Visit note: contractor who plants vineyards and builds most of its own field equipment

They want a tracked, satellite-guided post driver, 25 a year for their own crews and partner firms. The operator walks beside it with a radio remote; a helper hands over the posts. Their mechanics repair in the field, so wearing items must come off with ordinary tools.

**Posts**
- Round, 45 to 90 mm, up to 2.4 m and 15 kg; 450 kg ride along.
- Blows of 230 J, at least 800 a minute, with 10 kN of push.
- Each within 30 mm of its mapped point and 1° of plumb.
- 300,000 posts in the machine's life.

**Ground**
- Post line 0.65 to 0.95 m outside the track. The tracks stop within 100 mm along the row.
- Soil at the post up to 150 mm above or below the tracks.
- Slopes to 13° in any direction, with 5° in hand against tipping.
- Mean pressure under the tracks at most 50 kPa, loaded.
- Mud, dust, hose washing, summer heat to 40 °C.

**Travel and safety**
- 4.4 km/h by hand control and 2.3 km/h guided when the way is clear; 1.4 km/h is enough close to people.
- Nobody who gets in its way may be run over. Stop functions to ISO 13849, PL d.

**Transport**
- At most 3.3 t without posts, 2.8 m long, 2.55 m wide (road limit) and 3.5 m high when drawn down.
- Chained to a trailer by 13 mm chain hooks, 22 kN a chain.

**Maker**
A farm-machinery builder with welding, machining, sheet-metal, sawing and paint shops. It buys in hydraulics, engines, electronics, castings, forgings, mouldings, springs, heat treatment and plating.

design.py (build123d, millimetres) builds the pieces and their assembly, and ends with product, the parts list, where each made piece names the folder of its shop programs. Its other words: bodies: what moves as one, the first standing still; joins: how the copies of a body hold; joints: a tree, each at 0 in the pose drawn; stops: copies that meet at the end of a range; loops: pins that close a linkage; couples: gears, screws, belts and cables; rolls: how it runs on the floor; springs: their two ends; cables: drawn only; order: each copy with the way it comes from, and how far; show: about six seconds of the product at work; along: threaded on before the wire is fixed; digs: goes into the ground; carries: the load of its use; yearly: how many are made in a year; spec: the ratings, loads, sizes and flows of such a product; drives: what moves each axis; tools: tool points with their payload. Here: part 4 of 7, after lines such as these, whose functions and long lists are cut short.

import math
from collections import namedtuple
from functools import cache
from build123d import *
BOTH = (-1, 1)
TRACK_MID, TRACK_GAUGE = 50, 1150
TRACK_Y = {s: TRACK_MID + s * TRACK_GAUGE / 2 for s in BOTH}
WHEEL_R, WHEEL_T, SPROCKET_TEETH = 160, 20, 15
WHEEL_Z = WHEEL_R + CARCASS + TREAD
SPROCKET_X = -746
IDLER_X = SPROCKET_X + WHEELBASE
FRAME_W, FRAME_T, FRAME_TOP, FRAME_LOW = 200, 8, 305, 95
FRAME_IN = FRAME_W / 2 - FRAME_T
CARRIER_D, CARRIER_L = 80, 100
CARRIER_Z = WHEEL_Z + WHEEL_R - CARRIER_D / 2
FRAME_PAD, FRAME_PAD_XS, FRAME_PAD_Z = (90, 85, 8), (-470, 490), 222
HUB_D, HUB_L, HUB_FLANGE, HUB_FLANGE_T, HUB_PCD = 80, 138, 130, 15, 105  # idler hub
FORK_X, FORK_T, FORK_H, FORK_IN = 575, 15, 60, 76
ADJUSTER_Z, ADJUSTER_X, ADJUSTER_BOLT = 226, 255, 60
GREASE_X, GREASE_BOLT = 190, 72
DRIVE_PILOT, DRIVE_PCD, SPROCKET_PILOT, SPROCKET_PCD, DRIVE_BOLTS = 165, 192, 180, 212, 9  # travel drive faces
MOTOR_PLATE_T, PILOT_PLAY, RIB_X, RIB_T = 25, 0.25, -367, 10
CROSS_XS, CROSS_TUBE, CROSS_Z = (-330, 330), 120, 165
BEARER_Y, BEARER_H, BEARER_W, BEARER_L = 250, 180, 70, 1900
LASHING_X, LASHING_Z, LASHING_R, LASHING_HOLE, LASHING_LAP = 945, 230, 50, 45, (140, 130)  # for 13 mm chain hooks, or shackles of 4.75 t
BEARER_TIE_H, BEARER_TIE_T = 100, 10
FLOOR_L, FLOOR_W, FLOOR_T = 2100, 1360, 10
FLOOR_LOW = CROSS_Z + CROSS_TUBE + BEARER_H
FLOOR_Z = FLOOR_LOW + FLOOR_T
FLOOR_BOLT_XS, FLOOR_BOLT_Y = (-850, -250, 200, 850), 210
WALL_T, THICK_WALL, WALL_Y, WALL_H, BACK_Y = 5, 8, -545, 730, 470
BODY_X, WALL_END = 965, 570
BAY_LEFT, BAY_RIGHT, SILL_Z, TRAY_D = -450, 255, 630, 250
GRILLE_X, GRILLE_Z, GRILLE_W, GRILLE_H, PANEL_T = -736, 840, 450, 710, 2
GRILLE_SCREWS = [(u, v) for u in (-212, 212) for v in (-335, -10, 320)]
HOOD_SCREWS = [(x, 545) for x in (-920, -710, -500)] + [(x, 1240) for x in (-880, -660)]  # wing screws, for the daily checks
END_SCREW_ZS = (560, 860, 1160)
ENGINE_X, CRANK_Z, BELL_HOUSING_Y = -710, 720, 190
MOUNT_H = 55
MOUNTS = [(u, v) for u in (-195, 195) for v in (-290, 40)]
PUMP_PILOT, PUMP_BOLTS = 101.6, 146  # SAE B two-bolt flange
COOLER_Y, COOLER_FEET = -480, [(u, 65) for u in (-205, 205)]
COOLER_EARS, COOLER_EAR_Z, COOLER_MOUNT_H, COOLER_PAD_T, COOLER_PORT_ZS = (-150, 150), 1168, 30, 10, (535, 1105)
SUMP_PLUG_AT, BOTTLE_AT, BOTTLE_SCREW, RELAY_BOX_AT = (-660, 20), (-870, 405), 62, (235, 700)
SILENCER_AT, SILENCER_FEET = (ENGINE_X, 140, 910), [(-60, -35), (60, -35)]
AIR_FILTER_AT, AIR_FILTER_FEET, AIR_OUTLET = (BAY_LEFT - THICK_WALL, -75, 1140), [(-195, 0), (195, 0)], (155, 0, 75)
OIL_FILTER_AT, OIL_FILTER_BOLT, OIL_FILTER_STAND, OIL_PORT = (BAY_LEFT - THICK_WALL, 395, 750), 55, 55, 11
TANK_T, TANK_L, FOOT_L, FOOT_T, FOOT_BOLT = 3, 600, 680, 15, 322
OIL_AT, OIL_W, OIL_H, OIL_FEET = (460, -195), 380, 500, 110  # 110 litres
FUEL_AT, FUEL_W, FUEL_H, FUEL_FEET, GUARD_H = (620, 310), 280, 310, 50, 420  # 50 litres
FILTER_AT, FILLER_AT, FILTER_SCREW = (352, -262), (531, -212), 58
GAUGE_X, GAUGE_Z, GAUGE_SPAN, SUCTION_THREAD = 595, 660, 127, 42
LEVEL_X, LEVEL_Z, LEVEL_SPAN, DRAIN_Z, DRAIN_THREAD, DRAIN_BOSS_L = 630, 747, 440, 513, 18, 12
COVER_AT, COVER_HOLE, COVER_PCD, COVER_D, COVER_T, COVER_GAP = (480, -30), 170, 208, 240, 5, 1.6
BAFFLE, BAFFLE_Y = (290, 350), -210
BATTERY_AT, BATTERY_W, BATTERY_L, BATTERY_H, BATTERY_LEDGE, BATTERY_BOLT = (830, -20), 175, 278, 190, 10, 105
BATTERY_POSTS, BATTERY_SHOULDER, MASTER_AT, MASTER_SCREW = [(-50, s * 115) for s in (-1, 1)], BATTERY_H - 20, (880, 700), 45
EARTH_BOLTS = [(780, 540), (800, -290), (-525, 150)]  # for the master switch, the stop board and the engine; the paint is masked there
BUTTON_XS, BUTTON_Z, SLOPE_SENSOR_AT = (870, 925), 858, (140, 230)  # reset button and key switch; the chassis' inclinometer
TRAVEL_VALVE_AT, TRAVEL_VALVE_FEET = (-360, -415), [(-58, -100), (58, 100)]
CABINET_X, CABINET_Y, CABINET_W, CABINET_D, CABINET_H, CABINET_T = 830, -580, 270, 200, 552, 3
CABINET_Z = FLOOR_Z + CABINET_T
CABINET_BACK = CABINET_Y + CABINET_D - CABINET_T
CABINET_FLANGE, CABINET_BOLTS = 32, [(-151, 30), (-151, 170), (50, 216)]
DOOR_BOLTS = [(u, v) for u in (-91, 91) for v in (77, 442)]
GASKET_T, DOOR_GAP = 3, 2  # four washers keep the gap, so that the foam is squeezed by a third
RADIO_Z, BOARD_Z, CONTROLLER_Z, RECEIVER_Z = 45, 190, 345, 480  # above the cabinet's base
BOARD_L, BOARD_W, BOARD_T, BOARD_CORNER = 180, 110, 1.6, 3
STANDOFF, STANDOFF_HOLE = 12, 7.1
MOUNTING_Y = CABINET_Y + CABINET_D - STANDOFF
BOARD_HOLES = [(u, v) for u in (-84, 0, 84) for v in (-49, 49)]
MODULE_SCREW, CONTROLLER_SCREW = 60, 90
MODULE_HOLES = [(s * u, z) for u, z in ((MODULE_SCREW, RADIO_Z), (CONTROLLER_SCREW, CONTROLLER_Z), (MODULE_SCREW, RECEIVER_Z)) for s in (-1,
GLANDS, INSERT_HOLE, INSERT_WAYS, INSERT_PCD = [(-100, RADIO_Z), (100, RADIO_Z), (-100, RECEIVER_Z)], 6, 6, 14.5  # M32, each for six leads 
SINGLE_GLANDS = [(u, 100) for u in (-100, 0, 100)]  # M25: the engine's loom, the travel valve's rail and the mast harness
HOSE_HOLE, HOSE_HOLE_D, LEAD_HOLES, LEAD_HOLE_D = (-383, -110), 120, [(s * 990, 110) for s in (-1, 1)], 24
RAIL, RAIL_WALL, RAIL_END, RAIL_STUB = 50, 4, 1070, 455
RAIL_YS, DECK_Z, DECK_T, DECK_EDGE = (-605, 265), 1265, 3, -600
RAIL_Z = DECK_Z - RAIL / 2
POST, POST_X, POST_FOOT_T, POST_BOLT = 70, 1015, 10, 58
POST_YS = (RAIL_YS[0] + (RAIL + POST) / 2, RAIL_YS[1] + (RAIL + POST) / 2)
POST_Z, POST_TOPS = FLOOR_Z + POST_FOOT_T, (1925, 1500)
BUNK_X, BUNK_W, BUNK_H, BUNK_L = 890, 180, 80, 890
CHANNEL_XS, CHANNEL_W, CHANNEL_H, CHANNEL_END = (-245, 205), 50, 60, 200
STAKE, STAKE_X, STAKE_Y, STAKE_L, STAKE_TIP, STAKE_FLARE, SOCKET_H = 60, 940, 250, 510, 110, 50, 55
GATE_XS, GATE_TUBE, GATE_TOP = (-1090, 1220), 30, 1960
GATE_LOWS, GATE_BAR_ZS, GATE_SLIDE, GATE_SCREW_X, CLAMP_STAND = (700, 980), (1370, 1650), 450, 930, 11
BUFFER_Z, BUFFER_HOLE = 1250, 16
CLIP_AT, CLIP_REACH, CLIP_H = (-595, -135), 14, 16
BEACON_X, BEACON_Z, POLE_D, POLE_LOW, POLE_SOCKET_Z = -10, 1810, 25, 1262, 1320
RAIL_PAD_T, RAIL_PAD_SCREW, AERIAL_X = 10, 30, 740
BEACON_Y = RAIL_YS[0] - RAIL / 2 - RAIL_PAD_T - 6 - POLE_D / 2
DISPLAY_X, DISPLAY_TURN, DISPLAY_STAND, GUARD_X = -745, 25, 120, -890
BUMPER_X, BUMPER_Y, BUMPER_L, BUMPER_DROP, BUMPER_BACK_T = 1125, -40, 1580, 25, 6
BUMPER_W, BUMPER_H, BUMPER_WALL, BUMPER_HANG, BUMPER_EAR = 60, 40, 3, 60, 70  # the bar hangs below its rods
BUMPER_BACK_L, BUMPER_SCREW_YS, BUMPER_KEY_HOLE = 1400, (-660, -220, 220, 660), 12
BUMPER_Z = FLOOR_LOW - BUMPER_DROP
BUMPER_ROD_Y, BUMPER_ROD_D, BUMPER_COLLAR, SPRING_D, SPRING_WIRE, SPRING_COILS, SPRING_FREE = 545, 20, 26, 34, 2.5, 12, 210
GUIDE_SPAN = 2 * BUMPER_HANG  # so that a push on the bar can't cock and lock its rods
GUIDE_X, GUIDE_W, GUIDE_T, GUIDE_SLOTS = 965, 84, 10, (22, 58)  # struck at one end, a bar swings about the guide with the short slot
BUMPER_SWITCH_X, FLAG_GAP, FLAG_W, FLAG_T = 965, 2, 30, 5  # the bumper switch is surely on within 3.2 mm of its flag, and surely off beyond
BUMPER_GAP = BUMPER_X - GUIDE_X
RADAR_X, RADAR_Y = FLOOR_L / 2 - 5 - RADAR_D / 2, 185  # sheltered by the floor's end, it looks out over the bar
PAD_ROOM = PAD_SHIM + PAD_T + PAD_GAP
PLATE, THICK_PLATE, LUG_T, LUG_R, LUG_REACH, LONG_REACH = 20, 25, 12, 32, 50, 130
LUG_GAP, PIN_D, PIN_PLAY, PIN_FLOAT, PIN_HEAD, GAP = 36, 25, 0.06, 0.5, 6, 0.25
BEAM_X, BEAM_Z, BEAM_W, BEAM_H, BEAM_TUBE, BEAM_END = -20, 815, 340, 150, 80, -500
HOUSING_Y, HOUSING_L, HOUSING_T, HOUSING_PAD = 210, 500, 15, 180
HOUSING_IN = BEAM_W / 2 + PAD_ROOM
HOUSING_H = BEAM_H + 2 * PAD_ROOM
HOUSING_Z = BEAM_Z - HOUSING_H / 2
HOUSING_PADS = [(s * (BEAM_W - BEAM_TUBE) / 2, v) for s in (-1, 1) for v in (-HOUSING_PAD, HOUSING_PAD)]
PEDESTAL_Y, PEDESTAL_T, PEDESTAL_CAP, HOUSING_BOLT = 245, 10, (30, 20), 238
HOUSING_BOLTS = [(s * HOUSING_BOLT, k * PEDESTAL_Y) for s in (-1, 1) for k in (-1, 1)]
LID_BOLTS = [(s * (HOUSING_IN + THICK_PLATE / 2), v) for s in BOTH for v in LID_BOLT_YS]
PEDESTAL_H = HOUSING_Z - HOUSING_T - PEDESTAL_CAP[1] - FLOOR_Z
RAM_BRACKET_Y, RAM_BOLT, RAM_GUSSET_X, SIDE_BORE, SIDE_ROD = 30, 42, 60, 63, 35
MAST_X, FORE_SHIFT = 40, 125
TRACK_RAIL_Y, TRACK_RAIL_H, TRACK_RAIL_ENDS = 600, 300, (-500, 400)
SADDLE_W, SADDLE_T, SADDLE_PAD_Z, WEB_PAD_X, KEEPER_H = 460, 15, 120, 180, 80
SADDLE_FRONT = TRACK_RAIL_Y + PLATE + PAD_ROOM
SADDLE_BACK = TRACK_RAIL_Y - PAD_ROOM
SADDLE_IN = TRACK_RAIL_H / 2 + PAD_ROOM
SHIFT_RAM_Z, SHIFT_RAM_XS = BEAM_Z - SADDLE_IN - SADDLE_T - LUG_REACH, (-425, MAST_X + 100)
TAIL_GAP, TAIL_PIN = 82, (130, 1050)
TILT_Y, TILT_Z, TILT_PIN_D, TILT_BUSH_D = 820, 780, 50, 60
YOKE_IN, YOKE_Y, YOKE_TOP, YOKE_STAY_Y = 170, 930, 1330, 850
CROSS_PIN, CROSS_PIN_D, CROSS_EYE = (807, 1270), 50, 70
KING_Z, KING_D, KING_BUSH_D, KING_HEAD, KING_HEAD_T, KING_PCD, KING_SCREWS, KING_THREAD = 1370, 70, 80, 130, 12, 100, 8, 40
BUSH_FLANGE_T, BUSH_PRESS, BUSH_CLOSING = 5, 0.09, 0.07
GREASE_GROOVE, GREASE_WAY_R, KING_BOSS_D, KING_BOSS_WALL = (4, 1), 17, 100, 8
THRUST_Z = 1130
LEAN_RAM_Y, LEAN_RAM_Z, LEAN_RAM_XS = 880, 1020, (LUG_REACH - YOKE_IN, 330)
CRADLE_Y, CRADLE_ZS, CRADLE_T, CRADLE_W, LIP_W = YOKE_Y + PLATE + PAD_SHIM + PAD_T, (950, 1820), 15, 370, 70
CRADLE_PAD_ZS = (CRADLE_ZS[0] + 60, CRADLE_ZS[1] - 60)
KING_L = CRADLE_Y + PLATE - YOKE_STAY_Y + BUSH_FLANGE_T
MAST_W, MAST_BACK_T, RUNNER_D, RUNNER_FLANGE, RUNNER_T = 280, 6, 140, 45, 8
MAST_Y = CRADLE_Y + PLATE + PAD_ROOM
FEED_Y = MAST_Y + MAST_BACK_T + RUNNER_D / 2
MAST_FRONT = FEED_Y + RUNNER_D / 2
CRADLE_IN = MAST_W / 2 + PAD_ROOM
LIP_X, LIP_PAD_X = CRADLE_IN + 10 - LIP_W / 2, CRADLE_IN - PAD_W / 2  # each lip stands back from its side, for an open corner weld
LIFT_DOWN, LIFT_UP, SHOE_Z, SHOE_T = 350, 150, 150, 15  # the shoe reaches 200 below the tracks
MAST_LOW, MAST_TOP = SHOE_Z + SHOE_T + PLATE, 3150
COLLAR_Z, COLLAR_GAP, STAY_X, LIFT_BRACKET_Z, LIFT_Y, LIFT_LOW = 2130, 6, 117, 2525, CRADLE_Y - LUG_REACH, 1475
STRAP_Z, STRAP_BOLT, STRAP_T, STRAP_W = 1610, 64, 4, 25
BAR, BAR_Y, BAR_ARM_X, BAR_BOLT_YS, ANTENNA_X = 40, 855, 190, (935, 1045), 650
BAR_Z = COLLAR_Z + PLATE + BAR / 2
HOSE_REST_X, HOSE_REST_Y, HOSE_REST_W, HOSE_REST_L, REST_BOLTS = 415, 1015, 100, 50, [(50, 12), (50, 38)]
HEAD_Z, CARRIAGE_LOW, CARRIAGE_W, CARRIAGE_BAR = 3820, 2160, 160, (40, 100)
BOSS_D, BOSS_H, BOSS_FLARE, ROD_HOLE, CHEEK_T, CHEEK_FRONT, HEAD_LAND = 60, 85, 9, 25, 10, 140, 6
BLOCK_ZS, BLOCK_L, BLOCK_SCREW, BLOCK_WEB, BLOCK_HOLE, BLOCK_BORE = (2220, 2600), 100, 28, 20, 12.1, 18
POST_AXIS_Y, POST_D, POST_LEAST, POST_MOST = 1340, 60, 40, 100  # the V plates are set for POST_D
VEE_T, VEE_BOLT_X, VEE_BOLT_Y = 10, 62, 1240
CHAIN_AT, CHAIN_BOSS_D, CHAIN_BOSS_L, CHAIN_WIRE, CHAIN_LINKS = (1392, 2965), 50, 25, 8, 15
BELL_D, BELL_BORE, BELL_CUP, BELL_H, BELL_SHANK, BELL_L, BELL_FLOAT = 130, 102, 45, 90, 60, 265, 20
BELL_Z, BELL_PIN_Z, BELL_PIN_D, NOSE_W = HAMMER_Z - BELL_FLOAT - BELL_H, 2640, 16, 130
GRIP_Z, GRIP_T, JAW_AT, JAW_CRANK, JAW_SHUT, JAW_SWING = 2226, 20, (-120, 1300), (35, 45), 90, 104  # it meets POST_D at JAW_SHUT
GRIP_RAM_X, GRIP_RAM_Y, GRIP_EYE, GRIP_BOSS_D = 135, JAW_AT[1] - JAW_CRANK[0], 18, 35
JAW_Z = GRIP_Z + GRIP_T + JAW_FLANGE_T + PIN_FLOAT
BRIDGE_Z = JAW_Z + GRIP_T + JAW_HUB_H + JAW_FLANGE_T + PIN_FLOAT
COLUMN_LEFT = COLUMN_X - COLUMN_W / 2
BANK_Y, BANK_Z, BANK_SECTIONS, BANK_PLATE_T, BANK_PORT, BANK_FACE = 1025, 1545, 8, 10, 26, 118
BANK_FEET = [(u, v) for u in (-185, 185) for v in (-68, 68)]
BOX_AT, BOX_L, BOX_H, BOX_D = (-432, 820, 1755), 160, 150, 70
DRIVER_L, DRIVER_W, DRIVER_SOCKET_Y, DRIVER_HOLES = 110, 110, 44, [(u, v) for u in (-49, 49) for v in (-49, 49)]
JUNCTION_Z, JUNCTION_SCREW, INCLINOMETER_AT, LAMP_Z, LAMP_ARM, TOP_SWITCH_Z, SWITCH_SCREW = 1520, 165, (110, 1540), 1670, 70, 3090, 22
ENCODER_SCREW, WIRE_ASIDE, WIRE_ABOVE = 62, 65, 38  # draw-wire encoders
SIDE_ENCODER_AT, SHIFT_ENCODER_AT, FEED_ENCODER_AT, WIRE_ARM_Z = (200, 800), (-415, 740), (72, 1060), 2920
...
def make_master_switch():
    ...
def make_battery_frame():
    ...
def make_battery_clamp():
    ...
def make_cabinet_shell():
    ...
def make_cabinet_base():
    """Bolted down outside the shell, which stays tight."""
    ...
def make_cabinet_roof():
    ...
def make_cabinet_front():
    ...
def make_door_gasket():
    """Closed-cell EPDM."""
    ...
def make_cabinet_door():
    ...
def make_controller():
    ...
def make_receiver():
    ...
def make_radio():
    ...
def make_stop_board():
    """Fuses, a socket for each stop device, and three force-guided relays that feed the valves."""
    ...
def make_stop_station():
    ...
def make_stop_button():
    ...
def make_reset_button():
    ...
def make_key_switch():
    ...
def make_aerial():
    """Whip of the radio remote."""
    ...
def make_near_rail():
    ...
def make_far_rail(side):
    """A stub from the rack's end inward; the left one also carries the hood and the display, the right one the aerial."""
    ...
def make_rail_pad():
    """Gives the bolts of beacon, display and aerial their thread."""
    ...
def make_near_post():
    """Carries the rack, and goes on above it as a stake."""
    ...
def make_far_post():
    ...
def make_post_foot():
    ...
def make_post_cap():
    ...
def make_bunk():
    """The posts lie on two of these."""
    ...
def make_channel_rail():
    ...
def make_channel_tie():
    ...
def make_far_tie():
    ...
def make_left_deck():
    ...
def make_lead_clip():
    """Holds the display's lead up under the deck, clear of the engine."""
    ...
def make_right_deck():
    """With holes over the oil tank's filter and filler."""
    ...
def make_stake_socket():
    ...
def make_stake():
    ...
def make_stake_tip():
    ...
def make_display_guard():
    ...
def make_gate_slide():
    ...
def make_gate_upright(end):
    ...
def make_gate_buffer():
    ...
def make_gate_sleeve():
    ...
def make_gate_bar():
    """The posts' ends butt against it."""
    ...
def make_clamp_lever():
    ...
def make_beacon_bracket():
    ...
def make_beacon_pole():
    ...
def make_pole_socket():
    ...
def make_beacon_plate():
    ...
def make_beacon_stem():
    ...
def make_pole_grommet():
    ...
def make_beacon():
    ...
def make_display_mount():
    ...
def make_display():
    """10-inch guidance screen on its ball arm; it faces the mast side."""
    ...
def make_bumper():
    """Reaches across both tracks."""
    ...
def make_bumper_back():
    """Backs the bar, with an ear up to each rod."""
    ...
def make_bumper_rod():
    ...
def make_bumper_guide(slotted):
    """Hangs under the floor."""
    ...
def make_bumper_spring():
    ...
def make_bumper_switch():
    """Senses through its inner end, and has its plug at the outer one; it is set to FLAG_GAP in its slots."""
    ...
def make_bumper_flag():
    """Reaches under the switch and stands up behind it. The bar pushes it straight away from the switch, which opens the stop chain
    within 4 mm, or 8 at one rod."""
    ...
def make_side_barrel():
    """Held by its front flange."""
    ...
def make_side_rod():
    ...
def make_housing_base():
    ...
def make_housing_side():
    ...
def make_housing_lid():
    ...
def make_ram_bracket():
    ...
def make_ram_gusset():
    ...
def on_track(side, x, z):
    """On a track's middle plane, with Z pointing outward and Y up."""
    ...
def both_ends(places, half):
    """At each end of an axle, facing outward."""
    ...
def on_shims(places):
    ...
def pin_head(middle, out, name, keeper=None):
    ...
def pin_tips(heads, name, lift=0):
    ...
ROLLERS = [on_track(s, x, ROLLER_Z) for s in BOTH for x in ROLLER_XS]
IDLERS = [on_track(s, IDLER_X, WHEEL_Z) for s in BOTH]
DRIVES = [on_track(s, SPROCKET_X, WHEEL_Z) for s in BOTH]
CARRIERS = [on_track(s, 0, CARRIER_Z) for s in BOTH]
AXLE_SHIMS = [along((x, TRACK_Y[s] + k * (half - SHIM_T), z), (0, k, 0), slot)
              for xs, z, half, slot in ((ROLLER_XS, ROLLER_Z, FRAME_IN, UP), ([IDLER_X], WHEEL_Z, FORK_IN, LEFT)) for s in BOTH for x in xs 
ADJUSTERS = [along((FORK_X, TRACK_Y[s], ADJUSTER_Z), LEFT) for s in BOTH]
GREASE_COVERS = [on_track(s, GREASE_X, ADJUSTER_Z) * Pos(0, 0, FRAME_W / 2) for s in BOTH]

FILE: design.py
FLOOR_BOLTS = [lying(x, s * FLOOR_BOLT_Y, FLOOR_Z) for x in FLOOR_BOLT_XS for s in BOTH]
BAY_X = (BAY_LEFT + BAY_RIGHT) / 2
GRILLE = facing(GRILLE_X, WALL_Y, GRILLE_Z)
END_PANELS = [across(x, sum(POST_YS) / 2, sum(END_SCREW_ZS) / 3) for x in (-POST_X - POST / 2 - PANEL_T, POST_X + POST / 2)]

OIL_TANK, FUEL_TANK = lying(*OIL_AT, FLOOR_Z + FOOT_T, 90), lying(*FUEL_AT, FLOOR_Z + FOOT_T)
TANK_FEET = [tank * along((0, s * half, -FOOT_T / 2), RIGHT) for tank, half in ((OIL_TANK, OIL_FEET), (FUEL_TANK, FUEL_FEET)) for s in BOTH]
OIL_TOP, FUEL_TOP = FLOOR_Z + FOOT_T + OIL_H + 8, FLOOR_Z + FOOT_T + FUEL_H + 8
SUCTION = OIL_TANK * along((20, OIL_W / 2, 70), FAR)
GAUGE, LEVEL_TUBE = [facing(x, OIL_AT[1] - TANK_L / 2, z) for x, z in ((GAUGE_X, GAUGE_Z), (LEVEL_X, LEVEL_Z))]
GAUGE_PORTS = fixed_at(GAUGE, pair(GAUGE_SPAN / 2, True), 0) + fixed_at(LEVEL_TUBE, pair(LEVEL_SPAN / 2, True), 0)
DRAINS = [facing(GAUGE_X, OIL_AT[1] - TANK_L / 2, DRAIN_Z), along((*FUEL_AT, FLOOR_Z + FOOT_T), DOWN)]
COVER = lying(*COVER_AT, OIL_TOP, 90)
RETURN_FILTER = lying(*FILTER_AT, OIL_TOP, 90)
PUMP = along((ENGINE_X, BELL_HOUSING_Y, CRANK_Z), FAR)
AIR_FILTER, OIL_FILTER = along(AIR_FILTER_AT, LEFT, NEAR), along(OIL_FILTER_AT, LEFT, NEAR)
COOLER = lying(ENGINE_X, COOLER_Y, FLOOR_Z)
COOLER_PADS = [along((ENGINE_X + u, WALL_Y + WALL_T, COOLER_EAR_Z), FAR) for u in COOLER_EARS]
COOLER_MOUNTS = fixed_at(COOLER, COOLER_FEET, 0) + [at * Pos(0, 0, COOLER_PAD_T) for at in COOLER_PADS]
BOTTLE = lying(*BOTTLE_AT, FLOOR_Z)
RELAY_BOX = along((BAY_LEFT - THICK_WALL, *RELAY_BOX_AT), LEFT)
TRAVEL_VALVE = lying(*TRAVEL_VALVE_AT, SILL_Z)
BATTERY = lying(*BATTERY_AT, FLOOR_Z)
FUSE_TERMINAL = BATTERY * Pos(*BATTERY_POSTS[0], BATTERY_SHOULDER)
MASTER_SWITCH = along((MASTER_AT[0], BACK_Y + WALL_T, MASTER_AT[1]), FAR, UP)
BUTTONS = [along((x, BACK_Y + WALL_T, BUTTON_Z), FAR) for x in BUTTON_XS]
CABINET_FACE = facing(CABINET_X, CABINET_Y, CABINET_Z)
INSERT = circle_of(INSERT_WAYS, INSERT_PCD, 0)
RADIO, STOP_BOARD, CONTROLLER, RECEIVER = [facing(CABINET_X, MOUNTING_Y, CABINET_Z + z) for z in (RADIO_Z, BOARD_Z, CONTROLLER_Z, RECEIVER_Z)]
STOP_STATION = lying(CABINET_X - 100, CABINET_Y + 40, CABINET_Z + CABINET_H + CABINET_T)

POSTS = [(s * POST_X, y) for y in POST_YS for s in BOTH]
STAKES = [lying(s * STAKE_X, STAKE_Y, DECK_Z + BUNK_H, 90) for s in BOTH]
LEAD_CLIP = along((*CLIP_AT, DECK_Z), DOWN)
GATE_SLEEVES = [lying(x, y, z - 50, 90 - 90 * s) for s, x, z in zip(BOTH, GATE_XS, GATE_BAR_ZS) for y in RAIL_YS]
RAIL_CLAMPS = [along((s * GATE_SCREW_X, y + k * RAIL / 2, RAIL_Z), (0, k, 0)) for s in BOTH for k, y in zip(BOTH, RAIL_YS)]
STAKE_CLAMPS = [at * along((-POST / 2, 0, 30), LEFT) for at in STAKES]
SLEEVE_CLAMPS = [at * along((20, 0, 50), RIGHT, DOWN) for at in GATE_SLEEVES]
RAIL_PADS = [facing(BEACON_X, RAIL_YS[0] - RAIL / 2, RAIL_Z), *[lying(x, RAIL_YS[1], DECK_Z) for x in (DISPLAY_X, AERIAL_X)]]
BEACON_BRACKET = facing(BEACON_X, RAIL_YS[0] - RAIL / 2 - RAIL_PAD_T, DECK_Z)
BEACON = lying(BEACON_X, BEACON_Y, BEACON_Z + WALL_T)
DISPLAY_MOUNT, AERIAL = [at * Pos(0, 0, RAIL_PAD_T) for at in RAIL_PADS[1:]]
DISPLAY = DISPLAY_MOUNT * lying(0, 0, DISPLAY_STAND, DISPLAY_TURN)
BUMPER_RODS = [along((s * (GUIDE_X - GUIDE_SPAN), k * BUMPER_ROD_Y, BUMPER_Z), (s, 0, 0), (0, s, 0)) for s in BOTH for k in BOTH]
FRONT_GUIDES = [at * Pos(0, 0, GUIDE_SPAN - GUIDE_T) for at in BUMPER_RODS]
BUMPER_BACKS = [along((s * BUMPER_X, 0, BUMPER_Z), (s, 0, 0), (0, s, 0)) for s in BOTH]
BUMPER_SWITCHES = [along((s * BUMPER_SWITCH_X, 0, FLOOR_LOW), DOWN, (0, s, 0)) for s in BOTH]
RADARS = [along((s * RADAR_X, RADAR_Y, FLOOR_LOW), DOWN, (0, s, 0)) for s in BOTH]

HOUSING = lying(BEAM_X, HOUSING_Y, HOUSING_Z - HOUSING_T)
BASE_PADS = [along((BEAM_X + u, HOUSING_Y + v, HOUSING_Z), UP, FAR) for u, v in HOUSING_PADS]
LID_PADS = [along((BEAM_X + u, HOUSING_Y + v, HOUSING_Z + HOUSING_H), DOWN, FAR) for u, v in HOUSING_PADS]
FLANK_PADS = [along((BEAM_X + s * HOUSING_IN, HOUSING_Y + v, BEAM_Z), (-s, 0, 0)) for s in BOTH for v in (-HOUSING_PAD, HOUSING_PAD)]
SIDE_RAM = facing(BEAM_X, RAM_BRACKET_Y, BEAM_Z)
ROD_END = facing(BEAM_X, BEAM_END, BEAM_Z)
FRONT_PADS = [facing(MAST_X, SADDLE_FRONT, BEAM_Z + s * SADDLE_PAD_Z) for s in BOTH]
KEEPER_PADS = [along((MAST_X, SADDLE_BACK, BEAM_Z + s * SADDLE_PAD_Z), FAR) for s in BOTH]
WEB_PADS = [along((MAST_X + k * WEB_PAD_X, TRACK_RAIL_Y + PLATE / 2, BEAM_Z + s * SADDLE_IN), (0, 0, -s)) for s in BOTH for k in BOTH]
THRUST_PAD = along((MAST_X, YOKE_Y + PLATE, THRUST_Z), FAR)
BACK_PADS = [along((MAST_X, CRADLE_Y + PLATE, z), FAR) for z in CRADLE_PAD_ZS]
SIDE_PADS = [along((MAST_X + s * CRADLE_IN, (MAST_Y + MAST_FRONT) / 2, z), (-s, 0, 0), UP) for s in BOTH for z in CRADLE_PAD_ZS]
LIP_PADS = [along((MAST_X + s * LIP_PAD_X, MAST_FRONT + PAD_ROOM, z), NEAR, UP) for s in BOTH for z in CRADLE_PAD_ZS]
BLOCK_SHIMS = [along((MAST_X + s * (CARRIAGE_W / 2 + CHEEK_T), FEED_Y, z), (s, 0, 0), UP) for s in BOTH for z in BLOCK_ZS]
GUIDE_BLOCKS = on_shims(BLOCK_SHIMS)

SHIFT_EYES = [(x, TRACK_RAIL_Y + PLATE / 2, SHIFT_RAM_Z) for x in SHIFT_RAM_XS]
TILT_EYES = [(MAST_X, *TAIL_PIN), (MAST_X, *CROSS_PIN)]
LEAN_EYES = [(MAST_X + x, LEAN_RAM_Y, LEAN_RAM_Z) for x in LEAN_RAM_XS]
LIFT_EYES = [(MAST_X, LIFT_Y, LIFT_LOW), (MAST_X, LIFT_Y, LIFT_BRACKET_Z - LUG_REACH)]
FEED_EYE = (MAST_X, FEED_Y, MAST_LOW + LUG_REACH)
GRIP_EYES = [(MAST_X + x, GRIP_RAM_Y, JAW_Z + GRIP_T + PIN_FLOAT + GRIP_EYE / 2) for x in (GRIP_RAM_X, JAW_AT[0] + JAW_CRANK[1])]
TILT_WAY = tuple((b - a) / TILT_RAM_L for a, b in zip(*TILT_EYES))
SHIFT_CYLINDER, TILT_CYLINDER = along(SHIFT_EYES[0], RIGHT, NEAR), along(TILT_EYES[0], TILT_WAY, LEFT)
LEAN_CYLINDER, LIFT_CYLINDER = along(LEAN_EYES[0], RIGHT, FAR), along(LIFT_EYES[0], UP, LEFT)
FEED_CYLINDER, GRIP_CYLINDER = along(FEED_EYE, UP, FAR), along(GRIP_EYES[0], LEFT, UP)
CYLINDER_PINS = [pin_head(eye_at, out, "Cylinder pin", root)
                 for eye_at, out, root in zip([*LEAN_EYES, *LIFT_EYES, FEED_EYE], (NEAR, NEAR, LEFT, LEFT, FAR), (LEFT, RIGHT, FAR, UP, DOWN))]
SHIFT_PINS = [pin_head(eye_at, NEAR, "Shift pin", UP) for eye_at in SHIFT_EYES]
TAIL_PINS = [pin_head(TILT_EYES[0], LEFT, "Tail pin", FAR)]
TILT_PIN_X = YOKE_IN + (PLATE + BUSH_FLANGE_T) / 2
TILT_PINS = [pin_head((MAST_X + s * TILT_PIN_X, TILT_Y, TILT_Z), (s, 0, 0), "Tilt pin", NEAR) for s in BOTH]
BELL_PINS = [pin_head((MAST_X, POST_AXIS_Y + BELL_SHANK / 2, BELL_PIN_Z), RIGHT, "Bell pin")]
PIN_TIPS = [*pin_tips(CYLINDER_PINS, "Cylinder pin"), *pin_tips(SHIFT_PINS, "Shift pin"), *pin_tips(TAIL_PINS, "Tail pin")]
ROD_TIPS = [at * Rot(180, 0, 0) for at in BUMPER_RODS]
CROSS_PIN_TIPS = both_ends([along(TILT_EYES[1], LEFT)], YOKE_IN + PLATE + PIN_FLOAT)
KING_PIN = along((MAST_X, CRADLE_Y + PLATE, KING_Z), FAR)
KING_TIP = KING_PIN * Rot(180, 0, 0) * Pos(0, 0, KING_L + PIN_FLOAT)
KING_BOSS = along((MAST_X, YOKE_STAY_Y + PLATE, KING_Z), FAR, (1, 0, 1))
NIPPLES = [*[at * Pos(-GREASE_WAY_R, 0, PIN_HEAD) for at in TILT_PINS], KING_BOSS * along((KING_BOSS_D / 2, 0, (YOKE_Y - YOKE_STAY_Y - PLATE) / 2), RIGHT)]
LIFT_STRAP = along((MAST_X, CRADLE_Y, STRAP_Z), UP, LEFT)
HOSE_REST = facing(MAST_X + HOSE_REST_X, HOSE_REST_Y + HOSE_REST_L / 2, BAR_Z - 25)
VEE_BOLTS = [along((MAST_X + s * VEE_BOLT_X, VEE_BOLT_Y, z), out) for z, out in ((GRIP_Z - VEE_T, DOWN), (SHOE_Z + SHOE_T + VEE_T, UP)) for s in BOTH]
BANK = along((COLUMN_LEFT + BANK_PLATE_T, BANK_Y, BANK_Z), RIGHT, UP)
JAW = lying(MAST_X + JAW_AT[0], JAW_AT[1], JAW_Z, JAW_SHUT)
JAW_HUB = JAW * Pos(0, 0, GRIP_T)
CHAIN_BOSS = along((MAST_X + CARRIAGE_W / 2 + CHEEK_T, *CHAIN_AT), RIGHT, DOWN)
JAW_PINS = [along((MAST_X + JAW_AT[0], JAW_AT[1], BRIDGE_Z + LUG_T), UP)]
WASHERED_TIPS = PIN_TIPS + ROD_TIPS + pin_tips(JAW_PINS, "Jaw pivot")
CONTROL_BOX = along(BOX_AT, LEFT, NEAR)
SIDE_ENCODER = along((BAY_LEFT, *SIDE_ENCODER_AT), RIGHT)
SHIFT_ENCODER = along((SHIFT_ENCODER_AT[0], TRACK_RAIL_Y + PLATE, SHIFT_ENCODER_AT[1]), FAR)
CRADLE_MID = (MAST_Y + MAST_FRONT) / 2, sum(CRADLE_ZS) / 2
FEED_ENCODER = along((MAST_X + CRADLE_IN + CRADLE_T, CRADLE_MID[0] + FEED_ENCODER_AT[0], FEED_ENCODER_AT[1]), RIGHT, UP)
WIRE_Y = CRADLE_MID[0] + FEED_ENCODER_AT[0] + WIRE_ASIDE
LAMP = along((MAST_X - CRADLE_IN - CRADLE_T, CRADLE_MID[0], LAMP_Z - LAMP_ARM), LEFT, UP)
TOP_SWITCH = along((MAST_X - MAST_W / 2, FEED_Y, TOP_SWITCH_Z), LEFT, UP)
ENCODERS = [SIDE_ENCODER, SHIFT_ENCODER, FEED_ENCODER]
JUNCTION_BOX = along((MAST_X + CRADLE_IN + CRADLE_T, CRADLE_MID[0] - 20, JUNCTION_Z), RIGHT, UP)
INCLINOMETERS = [facing(MAST_X + INCLINOMETER_AT[0], CRADLE_Y, INCLINOMETER_AT[1]), lying(*SLOPE_SENSOR_AT, FLOOR_Z, 90)]
ANTENNAS = [lying(MAST_X + s * ANTENNA_X, BAR_Y, BAR_Z + BAR / 2) for s in BOTH]


def copies(piece, places):
    return [at * piece for at in places]


if __name__ == "__main__":
    assembly = Compound(children=[
        # Undercarriage
        *copies(make_frame_half(-1), [lying(0, TRACK_Y[s], WHEEL_Z) for s in BOTH]),  # Near frame half
        *copies(make_frame_half(1), [lying(0, TRACK_Y[s], WHEEL_Z) for s in BOTH]),  # Far frame half
        *copies(make_adjuster_seat(), [across(ADJUSTER_X - FORK_T, TRACK_Y[s], ADJUSTER_Z) for s in BOTH]),  # Adjuster seat
        *copies(make_frame_rib(), [across(RIB_X - RIB_T / 2, TRACK_Y[s], ADJUSTER_Z) for s in BOTH]),  # Frame rib

        *copies(make_fork_guide(), [across(FORK_X + 25, TRACK_Y[s] + k * (FRAME_IN - 8), WHEEL_Z + e * (FORK_H / 2 + 8.5)) for s in BOTH for k in BOTH for e in BOTH]),  # Fork guide
        *copies(make_carrier_ear(), [facing(0, TRACK_Y[s] + k * (CARRIER_L / 2 + 7) + 5, CARRIER_Z) for s in BOTH for k in BOTH]),  # Carrier ear
        *copies(make_frame_pad(), [on_track(s, x, FRAME_PAD_Z) * Pos(0, 0, FRAME_W / 2) for s in BOTH for x in FRAME_PAD_XS]),  # Frame pad
        *copies(make_motor_plate(), [facing(SPROCKET_X, TRACK_Y[s] - s * (FRAME_W + MOTOR_PLATE_T) / 2 + MOTOR_PLATE_T / 2, WHEEL_Z) for s in BOTH]),  # Motor plate
        *copies(make_cross_member(), [facing(x, TRACK_Y[1] - FRAME_W / 2, CROSS_Z + CROSS_TUBE / 2) for x in CROSS_XS]),  # Cross member
        along((-BEARER_L / 2, -BEARER_Y, FLOOR_LOW - BEARER_H / 2), RIGHT, DOWN) * make_bearer(-1),  # Near bearer-1
        along((-BEARER_L / 2, BEARER_Y, FLOOR_LOW - BEARER_H / 2), RIGHT, UP) * make_bearer(1),  # Far bearer-1
        *copies(make_bearer_tie(), [facing(s * (BEARER_L + BEARER_TIE_T) / 2, BEARER_Y, FLOOR_LOW - BEARER_H + BEARER_TIE_H / 2) for s in BOTH]),  # Bearer tie
        *copies(make_lashing_eye(), [along((s * LASHING_X, k * (BEARER_Y + PLATE / 2) + s * PLATE / 2, LASHING_Z), (0, -s, 0), (s, 0, 0)) for k in BOTH for s in BOTH]),  # Lashing eye
        *copies(make_travel_motor(), DRIVES),  # Travel motor
        *copies(make_travel_hub(), DRIVES),  # Travel hub
        *copies(screw("Drive bolt"), [at * Pos(u, v, -FRAME_W / 2 - MOTOR_PLATE_T) * Rot(180, 0, 0) for at in DRIVES for u, v in circle_of(DRIVE_BOLTS, DRIVE_PCD)]),  # Drive bolt
        *copies(make_sprocket(), DRIVES),  # Sprocket
        *copies(screw("Sprocket bolt"), [spot for at in DRIVES for spot in fixed_at(at, circle_of(DRIVE_BOLTS, SPROCKET_PCD), WHEEL_T / 2)]),  # Sprocket bolt
        *copies(make_roller(), ROLLERS),  # Roller
        *copies(make_roller_axle(), ROLLERS),  # Roller axle
        *copies(make_axle_spacer(), AXLE_SHIMS),  # Axle spacer
        *copies(screw("Roller bolt"), both_ends(ROLLERS, FRAME_W / 2)),  # Roller bolt
        *copies(make_carrier_roller(), CARRIERS),  # Carrier roller
        *copies(make_carrier_axle(), CARRIERS),  # Carrier axle
        *copies(screw("Carrier bolt"), both_ends(CARRIERS, CARRIER_L / 2 + 12)),  # Carrier bolt
        *copies(make_idler_hub(), IDLERS),  # Idler hub
        *copies(make_idler_disc(), IDLERS),  # Idler disc
        *copies(screw("Idler bolt"), [spot for at in IDLERS for spot in fixed_at(at, circle_of(6, HUB_PCD), WHEEL_T / 2)]),  # Idler bolt
        *copies(make_idler_axle(), IDLERS),  # Idler axle
        *copies(make_fork_plate(), [across(FORK_X, TRACK_Y[s], ADJUSTER_Z) for s in BOTH]),  # Fork plate
        *copies(make_fork_arm(), [along((IDLER_X, TRACK_Y[s] + k * FORK_IN, WHEEL_Z), (0, k, 0)) for s in BOTH for k in (s, -s)]),  # Fork arm
        *copies(screw("Fork screw"), both_ends(IDLERS, FORK_IN + FORK_T)),  # Fork screw
        *copies(make_track_adjuster(), ADJUSTERS),  # Track adjuster
        *copies(screw("Adjuster screw"), [spot for at in ADJUSTERS for spot in fixed_at(at, pair(ADJUSTER_BOLT), 12)]),  # Adjuster screw
        *copies(make_grease_cover(), GREASE_COVERS),  # Grease cover
        *copies(screw("Grease cover bolt"), [spot for at in GREASE_COVERS for spot in fixed_at(at, pair(GREASE_BOLT), 3)]),  # Grease cover bolt
        *copies(make_track_belt(), [facing(SPROCKET_X, TRACK_Y[s], WHEEL_Z) for s in BOTH]),  # Track belt
        # Chassis
        lying(0, 0, FLOOR_LOW) * make_floor(),  # Floor-1
        *copies(make_floor_edge(), [across(POST / 2 - POST_X, TRACK_MID + s * (FLOOR_W / 2 - 5), FLOOR_LOW - 15) for s in BOTH]),  # Floor edge
        facing(0, WALL_Y + WALL_T, FLOOR_Z) * make_side_wall(),  # Side wall-1
        across(BAY_LEFT - THICK_WALL, 0, FLOOR_Z) * make_engine_bulkhead(),  # Engine bulkhead-1
        across(BAY_RIGHT, 0, FLOOR_Z) * make_tank_bulkhead(),  # Tank bulkhead-1
        *copies(make_pedestal(), [facing(BAY_X, HOUSING_Y + s * PEDESTAL_Y + PEDESTAL_T / 2, FLOOR_Z) for s in BOTH]),  # Pedestal
        *copies(make_pedestal_cap(), [across(BAY_LEFT, HOUSING_Y + s * PEDESTAL_Y, FLOOR_Z + PEDESTAL_H + PEDESTAL_CAP[1] / 2) for s in BOTH]),  # Pedestal cap
        lying(BAY_X, WALL_Y + WALL_T + TRAY_D / 2, SILL_Z - THICK_WALL) * make_bay_tray(),  # Bay tray-1
        facing((BAY_LEFT - BODY_X) / 2, BACK_Y + WALL_T, FLOOR_Z + 50) * make_engine_sill(),  # Engine sill-1
        facing((BAY_RIGHT + BODY_X) / 2, BACK_Y + WALL_T, FLOOR_Z + GUARD_H / 2) * make_tank_guard(),  # Tank guard-1
        *copies(make_cooler_pad(), COOLER_PADS),  # Cooler pad
        *copies(screw("Floor bolt"), FLOOR_BOLTS),  # Floor bolt
        *copies(make_lock_nut(16, 24, 14.8), [at * Rot(180, 0, 0) * Pos(0, 0, FLOOR_T + 8) for at in FLOOR_BOLTS]),  # Frame nut
        lying(*HOSE_HOLE, FLOOR_Z) * make_grommet(HOSE_HOLE_D, FLOOR_T),  # Floor grommet-1
        *copies(make_grommet(LEAD_HOLE_D, FLOOR_T), [lying(x, y, FLOOR_Z) for x, y in LEAD_HOLES]),  # Lead grommet
        *copies(screw("Earth bolt"), [lying(x, y, FLOOR_Z) for x, y in EARTH_BOLTS]),  # Earth bolt
        GRILLE * make_grille(),  # Grille-1
        lying(-BODY_X, 0, FLOOR_Z) * make_engine_hood(),  # Engine hood-1
        *copies(make_end_panel(), END_PANELS),  # End panel
        *copies(screw("Panel screw"), fixed_at(GRILLE, GRILLE_SCREWS, PANEL_T)),  # Panel screw
        *copies(make_wing_screw(), [along((x, y + PANEL_T, z), FAR) for y, row in ((BACK_Y + WALL_T, HOOD_SCREWS[:3]), (RAIL_YS[1] + RAIL / 2, HOOD_SCREWS[3:])) for x, z in row]),  # Hood screw
        *copies(screw("Panel screw"), [along((s * (POST_X + POST / 2 + PANEL_T), y, z), (s, 0, 0)) for s in BOTH for y in POST_YS for z in END_SCREW_ZS]),  # Panel screw
        # Tanks and power pack
        OIL_TANK * make_oil_tank_shell(),  # Oil tank shell-1
        OIL_TANK * facing(0, TANK_T - OIL_W / 2, 0) * make_oil_tank_side(False),  # Oil tank side-1
        OIL_TANK * facing(0, OIL_W / 2, 0) * make_oil_tank_side(True),  # Oil tank port side-1
        OIL_TANK * Pos(0, 0, OIL_H) * make_oil_tank_lid(),  # Oil tank lid-1
        SUCTION * make_suction_boss(),  # Suction boss-1
        facing(OIL_AT[0] - OIL_W / 2 + TANK_T + BAFFLE[0] / 2, BAFFLE_Y, FLOOR_Z + FOOT_T + TANK_T + BAFFLE[1] / 2) * make_oil_baffle(),  # Oil baffle-1
        COVER * make_cover_gasket(),  # Cover gasket-1
        COVER * Pos(0, 0, COVER_GAP) * make_cleaning_cover(),  # Cleaning cover-1
        FUEL_TANK * make_fuel_tank_shell(),  # Fuel tank shell-1
        *copies(make_fuel_tank_side(), [FUEL_TANK * facing(0, y, 0) for y in (TANK_T - FUEL_W / 2, FUEL_W / 2)]),  # Fuel tank side
        FUEL_TANK * Pos(0, 0, FUEL_H) * make_fuel_tank_lid(),  # Fuel tank lid-1
        *copies(make_tank_foot(), TANK_FEET),  # Tank foot
        *copies(screw("Tank bolt"), [at * along((0, FOOT_T / 2, s * FOOT_BOLT), FAR) for at in TANK_FEET for s in BOTH]),  # Tank bolt
        *copies(make_drain_boss(), DRAINS),  # Drain boss
        *copies(make_drain_valve(), [at * Pos(0, 0, DRAIN_BOSS_L) for at in DRAINS]),  # Drain valve
        SUCTION * Pos(0, 0, FOOT_T) * make_strainer(),  # Strainer-1
        RETURN_FILTER * make_return_filter(),  # Return filter-1
        *copies(screw("Filter screw"), fixed_at(RETURN_FILTER, pair(FILTER_SCREW), 12)),  # Filter screw
        *copies(make_filler_cap(), [lying(*FILLER_AT, OIL_TOP), lying(FUEL_AT[0] + 200, FUEL_AT[1] + 70, FUEL_TOP)]),  # Filler cap
        lying(FUEL_AT[0] - 220, FUEL_AT[1] - 60, FUEL_TOP) * make_fuel_pickup(),  # Fuel pickup-1
        GAUGE * make_sight_gauge(),  # Sight gauge-1
        LEVEL_TUBE * make_level_tube(),  # Level tube-1
        *copies(make_nut(12, 18, 10.8), [at * Rot(180, 0, 0) * Pos(0, 0, TANK_T) for at in GAUGE_PORTS]),  # Gauge nut
        *copies(make_gauge_bolt(), [at * Pos(0, 0, 18) for at in GAUGE_PORTS]),  # Gauge bolt
        *copies(make_engine_mount(), [lying(ENGINE_X + u, v, FLOOR_Z) for u, v in MOUNTS]),  # Engine mount
        lying(ENGINE_X, 0, CRANK_Z) * make_engine(),  # Engine-1
        *copies(screw("Engine bolt"), [lying(ENGINE_X + u, v, FLOOR_Z + MOUNT_H + 14) for u, v in MOUNTS]),  # Engine bolt
        PUMP * make_pump(),  # Pump-1
        *copies(screw("Pump bolt"), fixed_at(PUMP, pair(PUMP_BOLTS / 2), 14)),  # Pump bolt
        *copies(make_cooler_mount(), COOLER_MOUNTS),  # Cooler mount
        COOLER * make_cooler(),  # Cooler-1
        BOTTLE * make_coolant_bottle(),  # Coolant bottle-1
        RELAY_BOX * make_relay_box(),  # Relay box-1
        lying(*SILENCER_AT) * make_silencer(),  # Silencer-1
        AIR_FILTER * make_air_filter(),  # Air filter-1
        OIL_FILTER * make_oil_filter(),  # Oil filter-1
        TRAVEL_VALVE * make_travel_valve(),  # Travel valve-1
        *copies(screw("Unit bolt"), [at * Pos(0, 0, COOLER_MOUNT_H + 6) for at in COOLER_MOUNTS] + fixed_at(lying(*SILENCER_AT), SILENCER_FEET, 6)),  # Unit bolt
        *copies(screw("Unit bolt"), fixed_at(AIR_FILTER, AIR_FILTER_FEET, 6) + fixed_at(TRAVEL_VALVE, TRAVEL_VALVE_FEET, 8)),  # Unit bolt
        *copies(screw("Unit bolt"), fixed_at(BANK, BANK_FEET, 8) + [spot for at in RAIL_PADS for spot in fixed_at(at, pair(RAIL_PAD_SCREW), RAIL_PAD_T + 6)]),  # Unit bolt
        *copies(screw("Unit bolt"), fixed_at(COVER, circle_of(6, COVER_PCD), COVER_GAP + COVER_T) + fixed_at(OIL_FILTER, pair(OIL_FILTER_BOLT), 6)),  # Unit bolt
        BATTERY * make_battery(),  # Battery-1
        FUSE_TERMINAL * make_fuse_terminal(),  # Fuse terminal-1
        MASTER_SWITCH * make_master_switch(),  # Master switch-1
        BUTTONS[0] * make_reset_button(),  # Reset button-1
        BUTTONS[1] * make_key_switch(),  # Key switch-1
        *copies(make_nut(22, 27, 5), [at * Rot(180, 0, 0) * Pos(0, 0, WALL_T) for at in BUTTONS]),  # Button nut
        BATTERY * make_battery_frame(),  # Battery frame-1
        *copies(make_battery_clamp(), fixed_at(BATTERY, pair(BATTERY_BOLT), BATTERY_LEDGE)),  # Battery clamp
        *copies(screw("Battery bolt"), fixed_at(BATTERY, pair(BATTERY_BOLT), BATTERY_LEDGE + 6)),  # Battery bolt
        # Cabinet
        lying(CABINET_X, CABINET_Y, CABINET_Z) * make_cabinet_shell(),  # Cabinet shell-1
        lying(CABINET_X, CABINET_Y, FLOOR_Z) * make_cabinet_base(),  # Cabinet base-1
        lying(CABINET_X, CABINET_Y + CABINET_D / 2, CABINET_Z + CABINET_H) * make_cabinet_roof(),  # Cabinet roof-1
        CABINET_FACE * make_cabinet_front(),  # Cabinet front-1
        CABINET_FACE * Pos(0, 0, WALL_T) * make_door_gasket(),  # Door gasket-1
        *copies(ring(*M10_WASHER), fixed_at(CABINET_FACE, DOOR_BOLTS, WALL_T)),  # Door washer
        *copies(make_dome_nut(10, 16), [at * Rot(180, 0, 0) for at in fixed_at(CABINET_FACE, DOOR_BOLTS, 0)]),  # Door nut
        *copies(make_nut(5, 8, 4.7), [at * Rot(180, 0, 0) for at in fixed_at(STOP_STATION, pair(SWITCH_SCREW), -CABINET_T)]),  # Station nut
        CABINET_FACE * Pos(0, 0, WALL_T + DOOR_GAP) * make_cabinet_door(),  # Cabinet door-1
        *copies(screw("Door bolt"), fixed_at(CABINET_FACE, DOOR_BOLTS, WALL_T + DOOR_GAP + CABINET_T)),  # Door bolt
        *copies(screw("Cabinet bolt"), fixed_at(lying(CABINET_X, CABINET_Y, CABINET_Z), CABINET_BOLTS, 0)),  # Cabinet bolt
        *copies(make_gland(32, 36, INSERT_HOLE, INSERT), [along((CABINET_X + u, CABINET_Y + CABINET_D, CABINET_Z + z), FAR) for u, z in GLANDS]),  # Gland
        *copies(make_nut(32, 36, 6), [facing(CABINET_X + u, CABINET_BACK, CABINET_Z + z) for u, z in GLANDS]),  # Gland nut
        *copies(make_gland(25, 30, 14, [(0, 0)]), [along((CABINET_X + u, CABINET_Y + CABINET_D, CABINET_Z + z), FAR) for u, z in SINGLE_GLANDS]),  # Single gland
        *copies(make_nut(25, 30, 6), [facing(CABINET_X + u, CABINET_BACK, CABINET_Z + z) for u, z in SINGLE_GLANDS]),  # Single gland nut
        *copies(make_standoff(4), fixed_at(STOP_BOARD, BOARD_HOLES, -STANDOFF)),  # Standoff
        *copies(make_standoff(5), [facing(CABINET_X + u, MOUNTING_Y + STANDOFF, CABINET_Z + z) for u, z in MODULE_HOLES]),  # Module standoff
        STOP_BOARD * make_stop_board(),  # Stop board-1
        *copies(screw("Board screw"), fixed_at(STOP_BOARD, BOARD_HOLES, BOARD_T) + fixed_at(CONTROL_BOX, DRIVER_HOLES, 16 + BOARD_T)),  # Board screw
        RADIO * make_radio(),  # Radio-1
        CONTROLLER * make_controller(),  # Controller-1
        RECEIVER * make_receiver(),  # Receiver-1
        STOP_STATION * make_stop_station(),  # Stop station-1
        *copies(make_stop_button(), [STOP_STATION * facing(0, -30, 60), CONTROL_BOX * Pos(0, 20, BOX_D + 4)]),  # Stop button
        *copies(screw("Module screw"), fixed_at(RADIO, pair(MODULE_SCREW), 4) + fixed_at(CONTROLLER, pair(CONTROLLER_SCREW), 4) + fixed_at(RECEIVER, pair(MODULE_SCREW), 4)),  # Module screw
        *copies(screw("Module screw"), fixed_at(STOP_STATION, pair(SWITCH_SCREW), 4) + fixed_at(BEACON, pair(24), 4) + fixed_at(MASTER_SWITCH, pair(MASTER_SCREW), 4)),  # Module screw
        *copies(screw("Module screw"), fixed_at(RELAY_BOX, pair(MODULE_SCREW), 4) + fixed_at(BOTTLE, pair(BOTTLE_SCREW), 4)),  # Module screw
        # Rack
        across(-RAIL_END, RAIL_YS[0], RAIL_Z) * make_near_rail(),  # Near rail-1
        across(-RAIL_END, RAIL_YS[1], RAIL_Z) * make_far_rail(-1),  # Far left rail-1
        across(RAIL_END - RAIL_STUB, RAIL_YS[1], RAIL_Z) * make_far_rail(1),  # Far right rail-1
        *copies(make_near_post(), [lying(s * POST_X, POST_YS[0], POST_Z, 90 - 90 * s) for s in BOTH]),  # Near post
        *copies(make_far_post(), [lying(s * POST_X, POST_YS[1], POST_Z, 90 - 90 * s) for s in BOTH]),  # Far post
        *copies(make_post_foot(), [lying(x, y, FLOOR_Z) for x, y in POSTS]),  # Post foot
        *copies(make_post_cap(), [lying(s * POST_X, y, z) for y, z in zip(POST_YS, POST_TOPS) for s in BOTH]),  # Post cap
        *copies(screw("Post bolt"), [lying(x, y + s * POST_BOLT, POST_Z) for x, y in POSTS for s in BOTH]),  # Post bolt
        *copies(make_bunk(), [facing(s * BUNK_X, DECK_EDGE + BUNK_L, DECK_Z + BUNK_H / 2) for s in BOTH]),  # Bunk
        *copies(make_channel_rail(), [facing(x, CHANNEL_END, DECK_Z + CHANNEL_H / 2) for x in CHANNEL_XS]),  # Channel rail
        across(CHANNEL_XS[0] + CHANNEL_W / 2, CHANNEL_END - CHANNEL_W / 2, DECK_Z + CHANNEL_H / 2) * make_channel_tie(),  # Channel tie-1
        across(CHANNEL_XS[1] - CHANNEL_W / 2, CHANNEL_END + 20, DECK_Z + CHANNEL_H - 20) * make_far_tie(),  # Far tie-1
        lying(0, 0, DECK_Z) * make_left_deck(),  # Left deck-1
        lying(0, 0, DECK_Z) * make_right_deck(),  # Right deck-1
        LEAD_CLIP * make_lead_clip(),  # Lead clip-1
        lying(*CLIP_AT, DECK_Z + DECK_T) * screw("Clip screw"),  # Clip screw-1
        *copies(make_stake_socket(), STAKES),  # Stake socket
        *copies(make_stake(), STAKES),  # Stake
        *copies(make_stake_tip(), [at * Pos(0, 0, STAKE_L) * Rot(0, STAKE_FLARE, 0) * Pos(0, 0, STAKE_TIP) * Rot(180, 0, 0) for at in STAKES]),  # Stake tip
        across(GUARD_X, STAKE_Y + 30, DECK_Z + BUNK_H) * make_display_guard(),  # Display guard-1
        *copies(make_gate_slide(), [along((x - s * GATE_TUBE / 2, y, RAIL_Z), (-s, 0, 0)) for s, x in zip(BOTH, GATE_XS) for y in RAIL_YS]),  # Gate slide
        *copies(make_gate_upright(0), [lying(GATE_XS[0], y, GATE_LOWS[0], 90 + 90 * s) for s, y in zip(BOTH, RAIL_YS)]),  # Left upright
        *copies(make_gate_upright(1), [lying(GATE_XS[1], y, GATE_LOWS[1], 90 + 90 * s) for s, y in zip(BOTH, RAIL_YS)]),  # Right upright
        *copies(make_gate_buffer(), [along((x, y + s * GATE_TUBE / 2, BUFFER_Z), (0, s, 0)) for x in GATE_XS for s, y in zip(BOTH, RAIL_YS)]),  # Gate buffer

        *copies(make_gate_sleeve(), GATE_SLEEVES),  # Gate sleeve
        *copies(make_gate_bar(), [facing(x, RAIL_YS[1] - 20, z) for x, z in zip(GATE_XS, GATE_BAR_ZS)]),  # Gate bar
        *copies(make_nut(10, 16, 8.4), RAIL_CLAMPS + STAKE_CLAMPS + SLEEVE_CLAMPS),  # Weld nut
        *copies(screw("Clamp bolt"), [at * Pos(0, 0, CLAMP_STAND) for at in RAIL_CLAMPS + STAKE_CLAMPS]),  # Clamp bolt
        *copies(make_clamp_lever(), [at * Pos(0, 0, CLAMP_STAND) for at in SLEEVE_CLAMPS]),  # Clamp lever
        *copies(make_rail_pad(), RAIL_PADS),  # Rail pad
        BEACON_BRACKET * make_beacon_bracket(),  # Beacon bracket-1
        lying(BEACON_X, BEACON_Y, POLE_LOW) * make_beacon_pole(),  # Beacon pole-1
        lying(BEACON_X, BEACON_Y, POLE_SOCKET_Z) * make_pole_socket(),  # Pole socket-1
        lying(BEACON_X, BEACON_Y, BEACON_Z) * make_beacon_plate(),  # Beacon plate-1
        lying(BEACON_X, BEACON_Y, POLE_LOW) * make_pole_grommet(),  # Pole grommet-1
        BEACON * make_beacon_stem(),  # Beacon stem-1
        BEACON * Pos(0, 0, 108) * make_beacon(),  # Beacon-1
        DISPLAY_MOUNT * make_display_mount(),  # Display mount-1
        DISPLAY * make_display(),  # Display-1
        AERIAL * make_aerial(),  # Aerial-1
        # Bumpers
        *copies(make_bumper_guide(False), FRONT_GUIDES[::2]),  # Bumper guide
        *copies(make_bumper_guide(True), BUMPER_RODS + FRONT_GUIDES[1::2]),  # Slotted guide
        *copies(make_bumper_rod(), BUMPER_RODS),  # Bumper rod
        *copies(make_bumper_spring(), [at * Pos(0, 0, GUIDE_SPAN) for at in BUMPER_RODS]),  # Bumper spring
        *copies(make_bumper_back(), BUMPER_BACKS),  # Bumper back
        *copies(make_bumper(), [along((s * (BUMPER_X + BUMPER_BACK_T + BUMPER_W / 2), BUMPER_Y + BUMPER_L / 2, BUMPER_Z - BUMPER_HANG), NEAR, (s, 0, 0)) for s in BOTH]),  # Bumper
        *copies(screw("Bumper screw"), [at * Pos(y, -BUMPER_HANG, BUMPER_BACK_T + BUMPER_WALL) for at in BUMPER_BACKS for y in BUMPER_SCREW_YS]),  # Bumper screw
        *copies(screw("Bumper bolt"), [at * Pos(0, 0, GUIDE_SPAN + BUMPER_GAP + BUMPER_BACK_T) for at in BUMPER_RODS]),  # Bumper bolt
        *copies(make_bumper_switch(), BUMPER_SWITCHES),  # Bumper switch
        *copies(make_bumper_flag(), [lying(s * BUMPER_X, 0, BUMPER_Z, 90 - 90 * s) for s in BOTH]),  # Bumper flag
        # Side shift
        HOUSING * make_housing_base(),  # Housing base-1
        *copies(make_housing_side(), [across(BEAM_X + s * (HOUSING_IN + THICK_PLATE / 2) - THICK_PLATE / 2, HOUSING_Y, BEAM_Z) for s in BOTH]),  # Housing side
        facing(BEAM_X, RAM_BRACKET_Y + PLATE, BEAM_Z) * make_ram_bracket(),  # Ram bracket-1
        *copies(make_ram_gusset(), [across(BEAM_X + s * RAM_GUSSET_X - 5, RAM_BRACKET_Y + PLATE, HOUSING_Z) for s in BOTH]),  # Ram gusset
        lying(BEAM_X, HOUSING_Y, HOUSING_Z + HOUSING_H) * make_housing_lid(),  # Housing lid-1
        *copies(screw("Housing bolt"), fixed_at(HOUSING, HOUSING_BOLTS, HOUSING_T)),  # Housing bolt
        *copies(screw("Lid bolt"), fixed_at(HOUSING, LID_BOLTS, HOUSING_T + HOUSING_H + THICK_PLATE)),  # Lid bolt
        SIDE_RAM * make_side_barrel(),  # Side barrel-1
        SIDE_RAM * make_side_rod(),  # Side rod-1
        *copies(screw("Ram bolt"), fixed_at(SIDE_RAM, circle_of(4, 2 * RAM_BOLT * math.sqrt(2), 45), 15)),  # Ram bolt
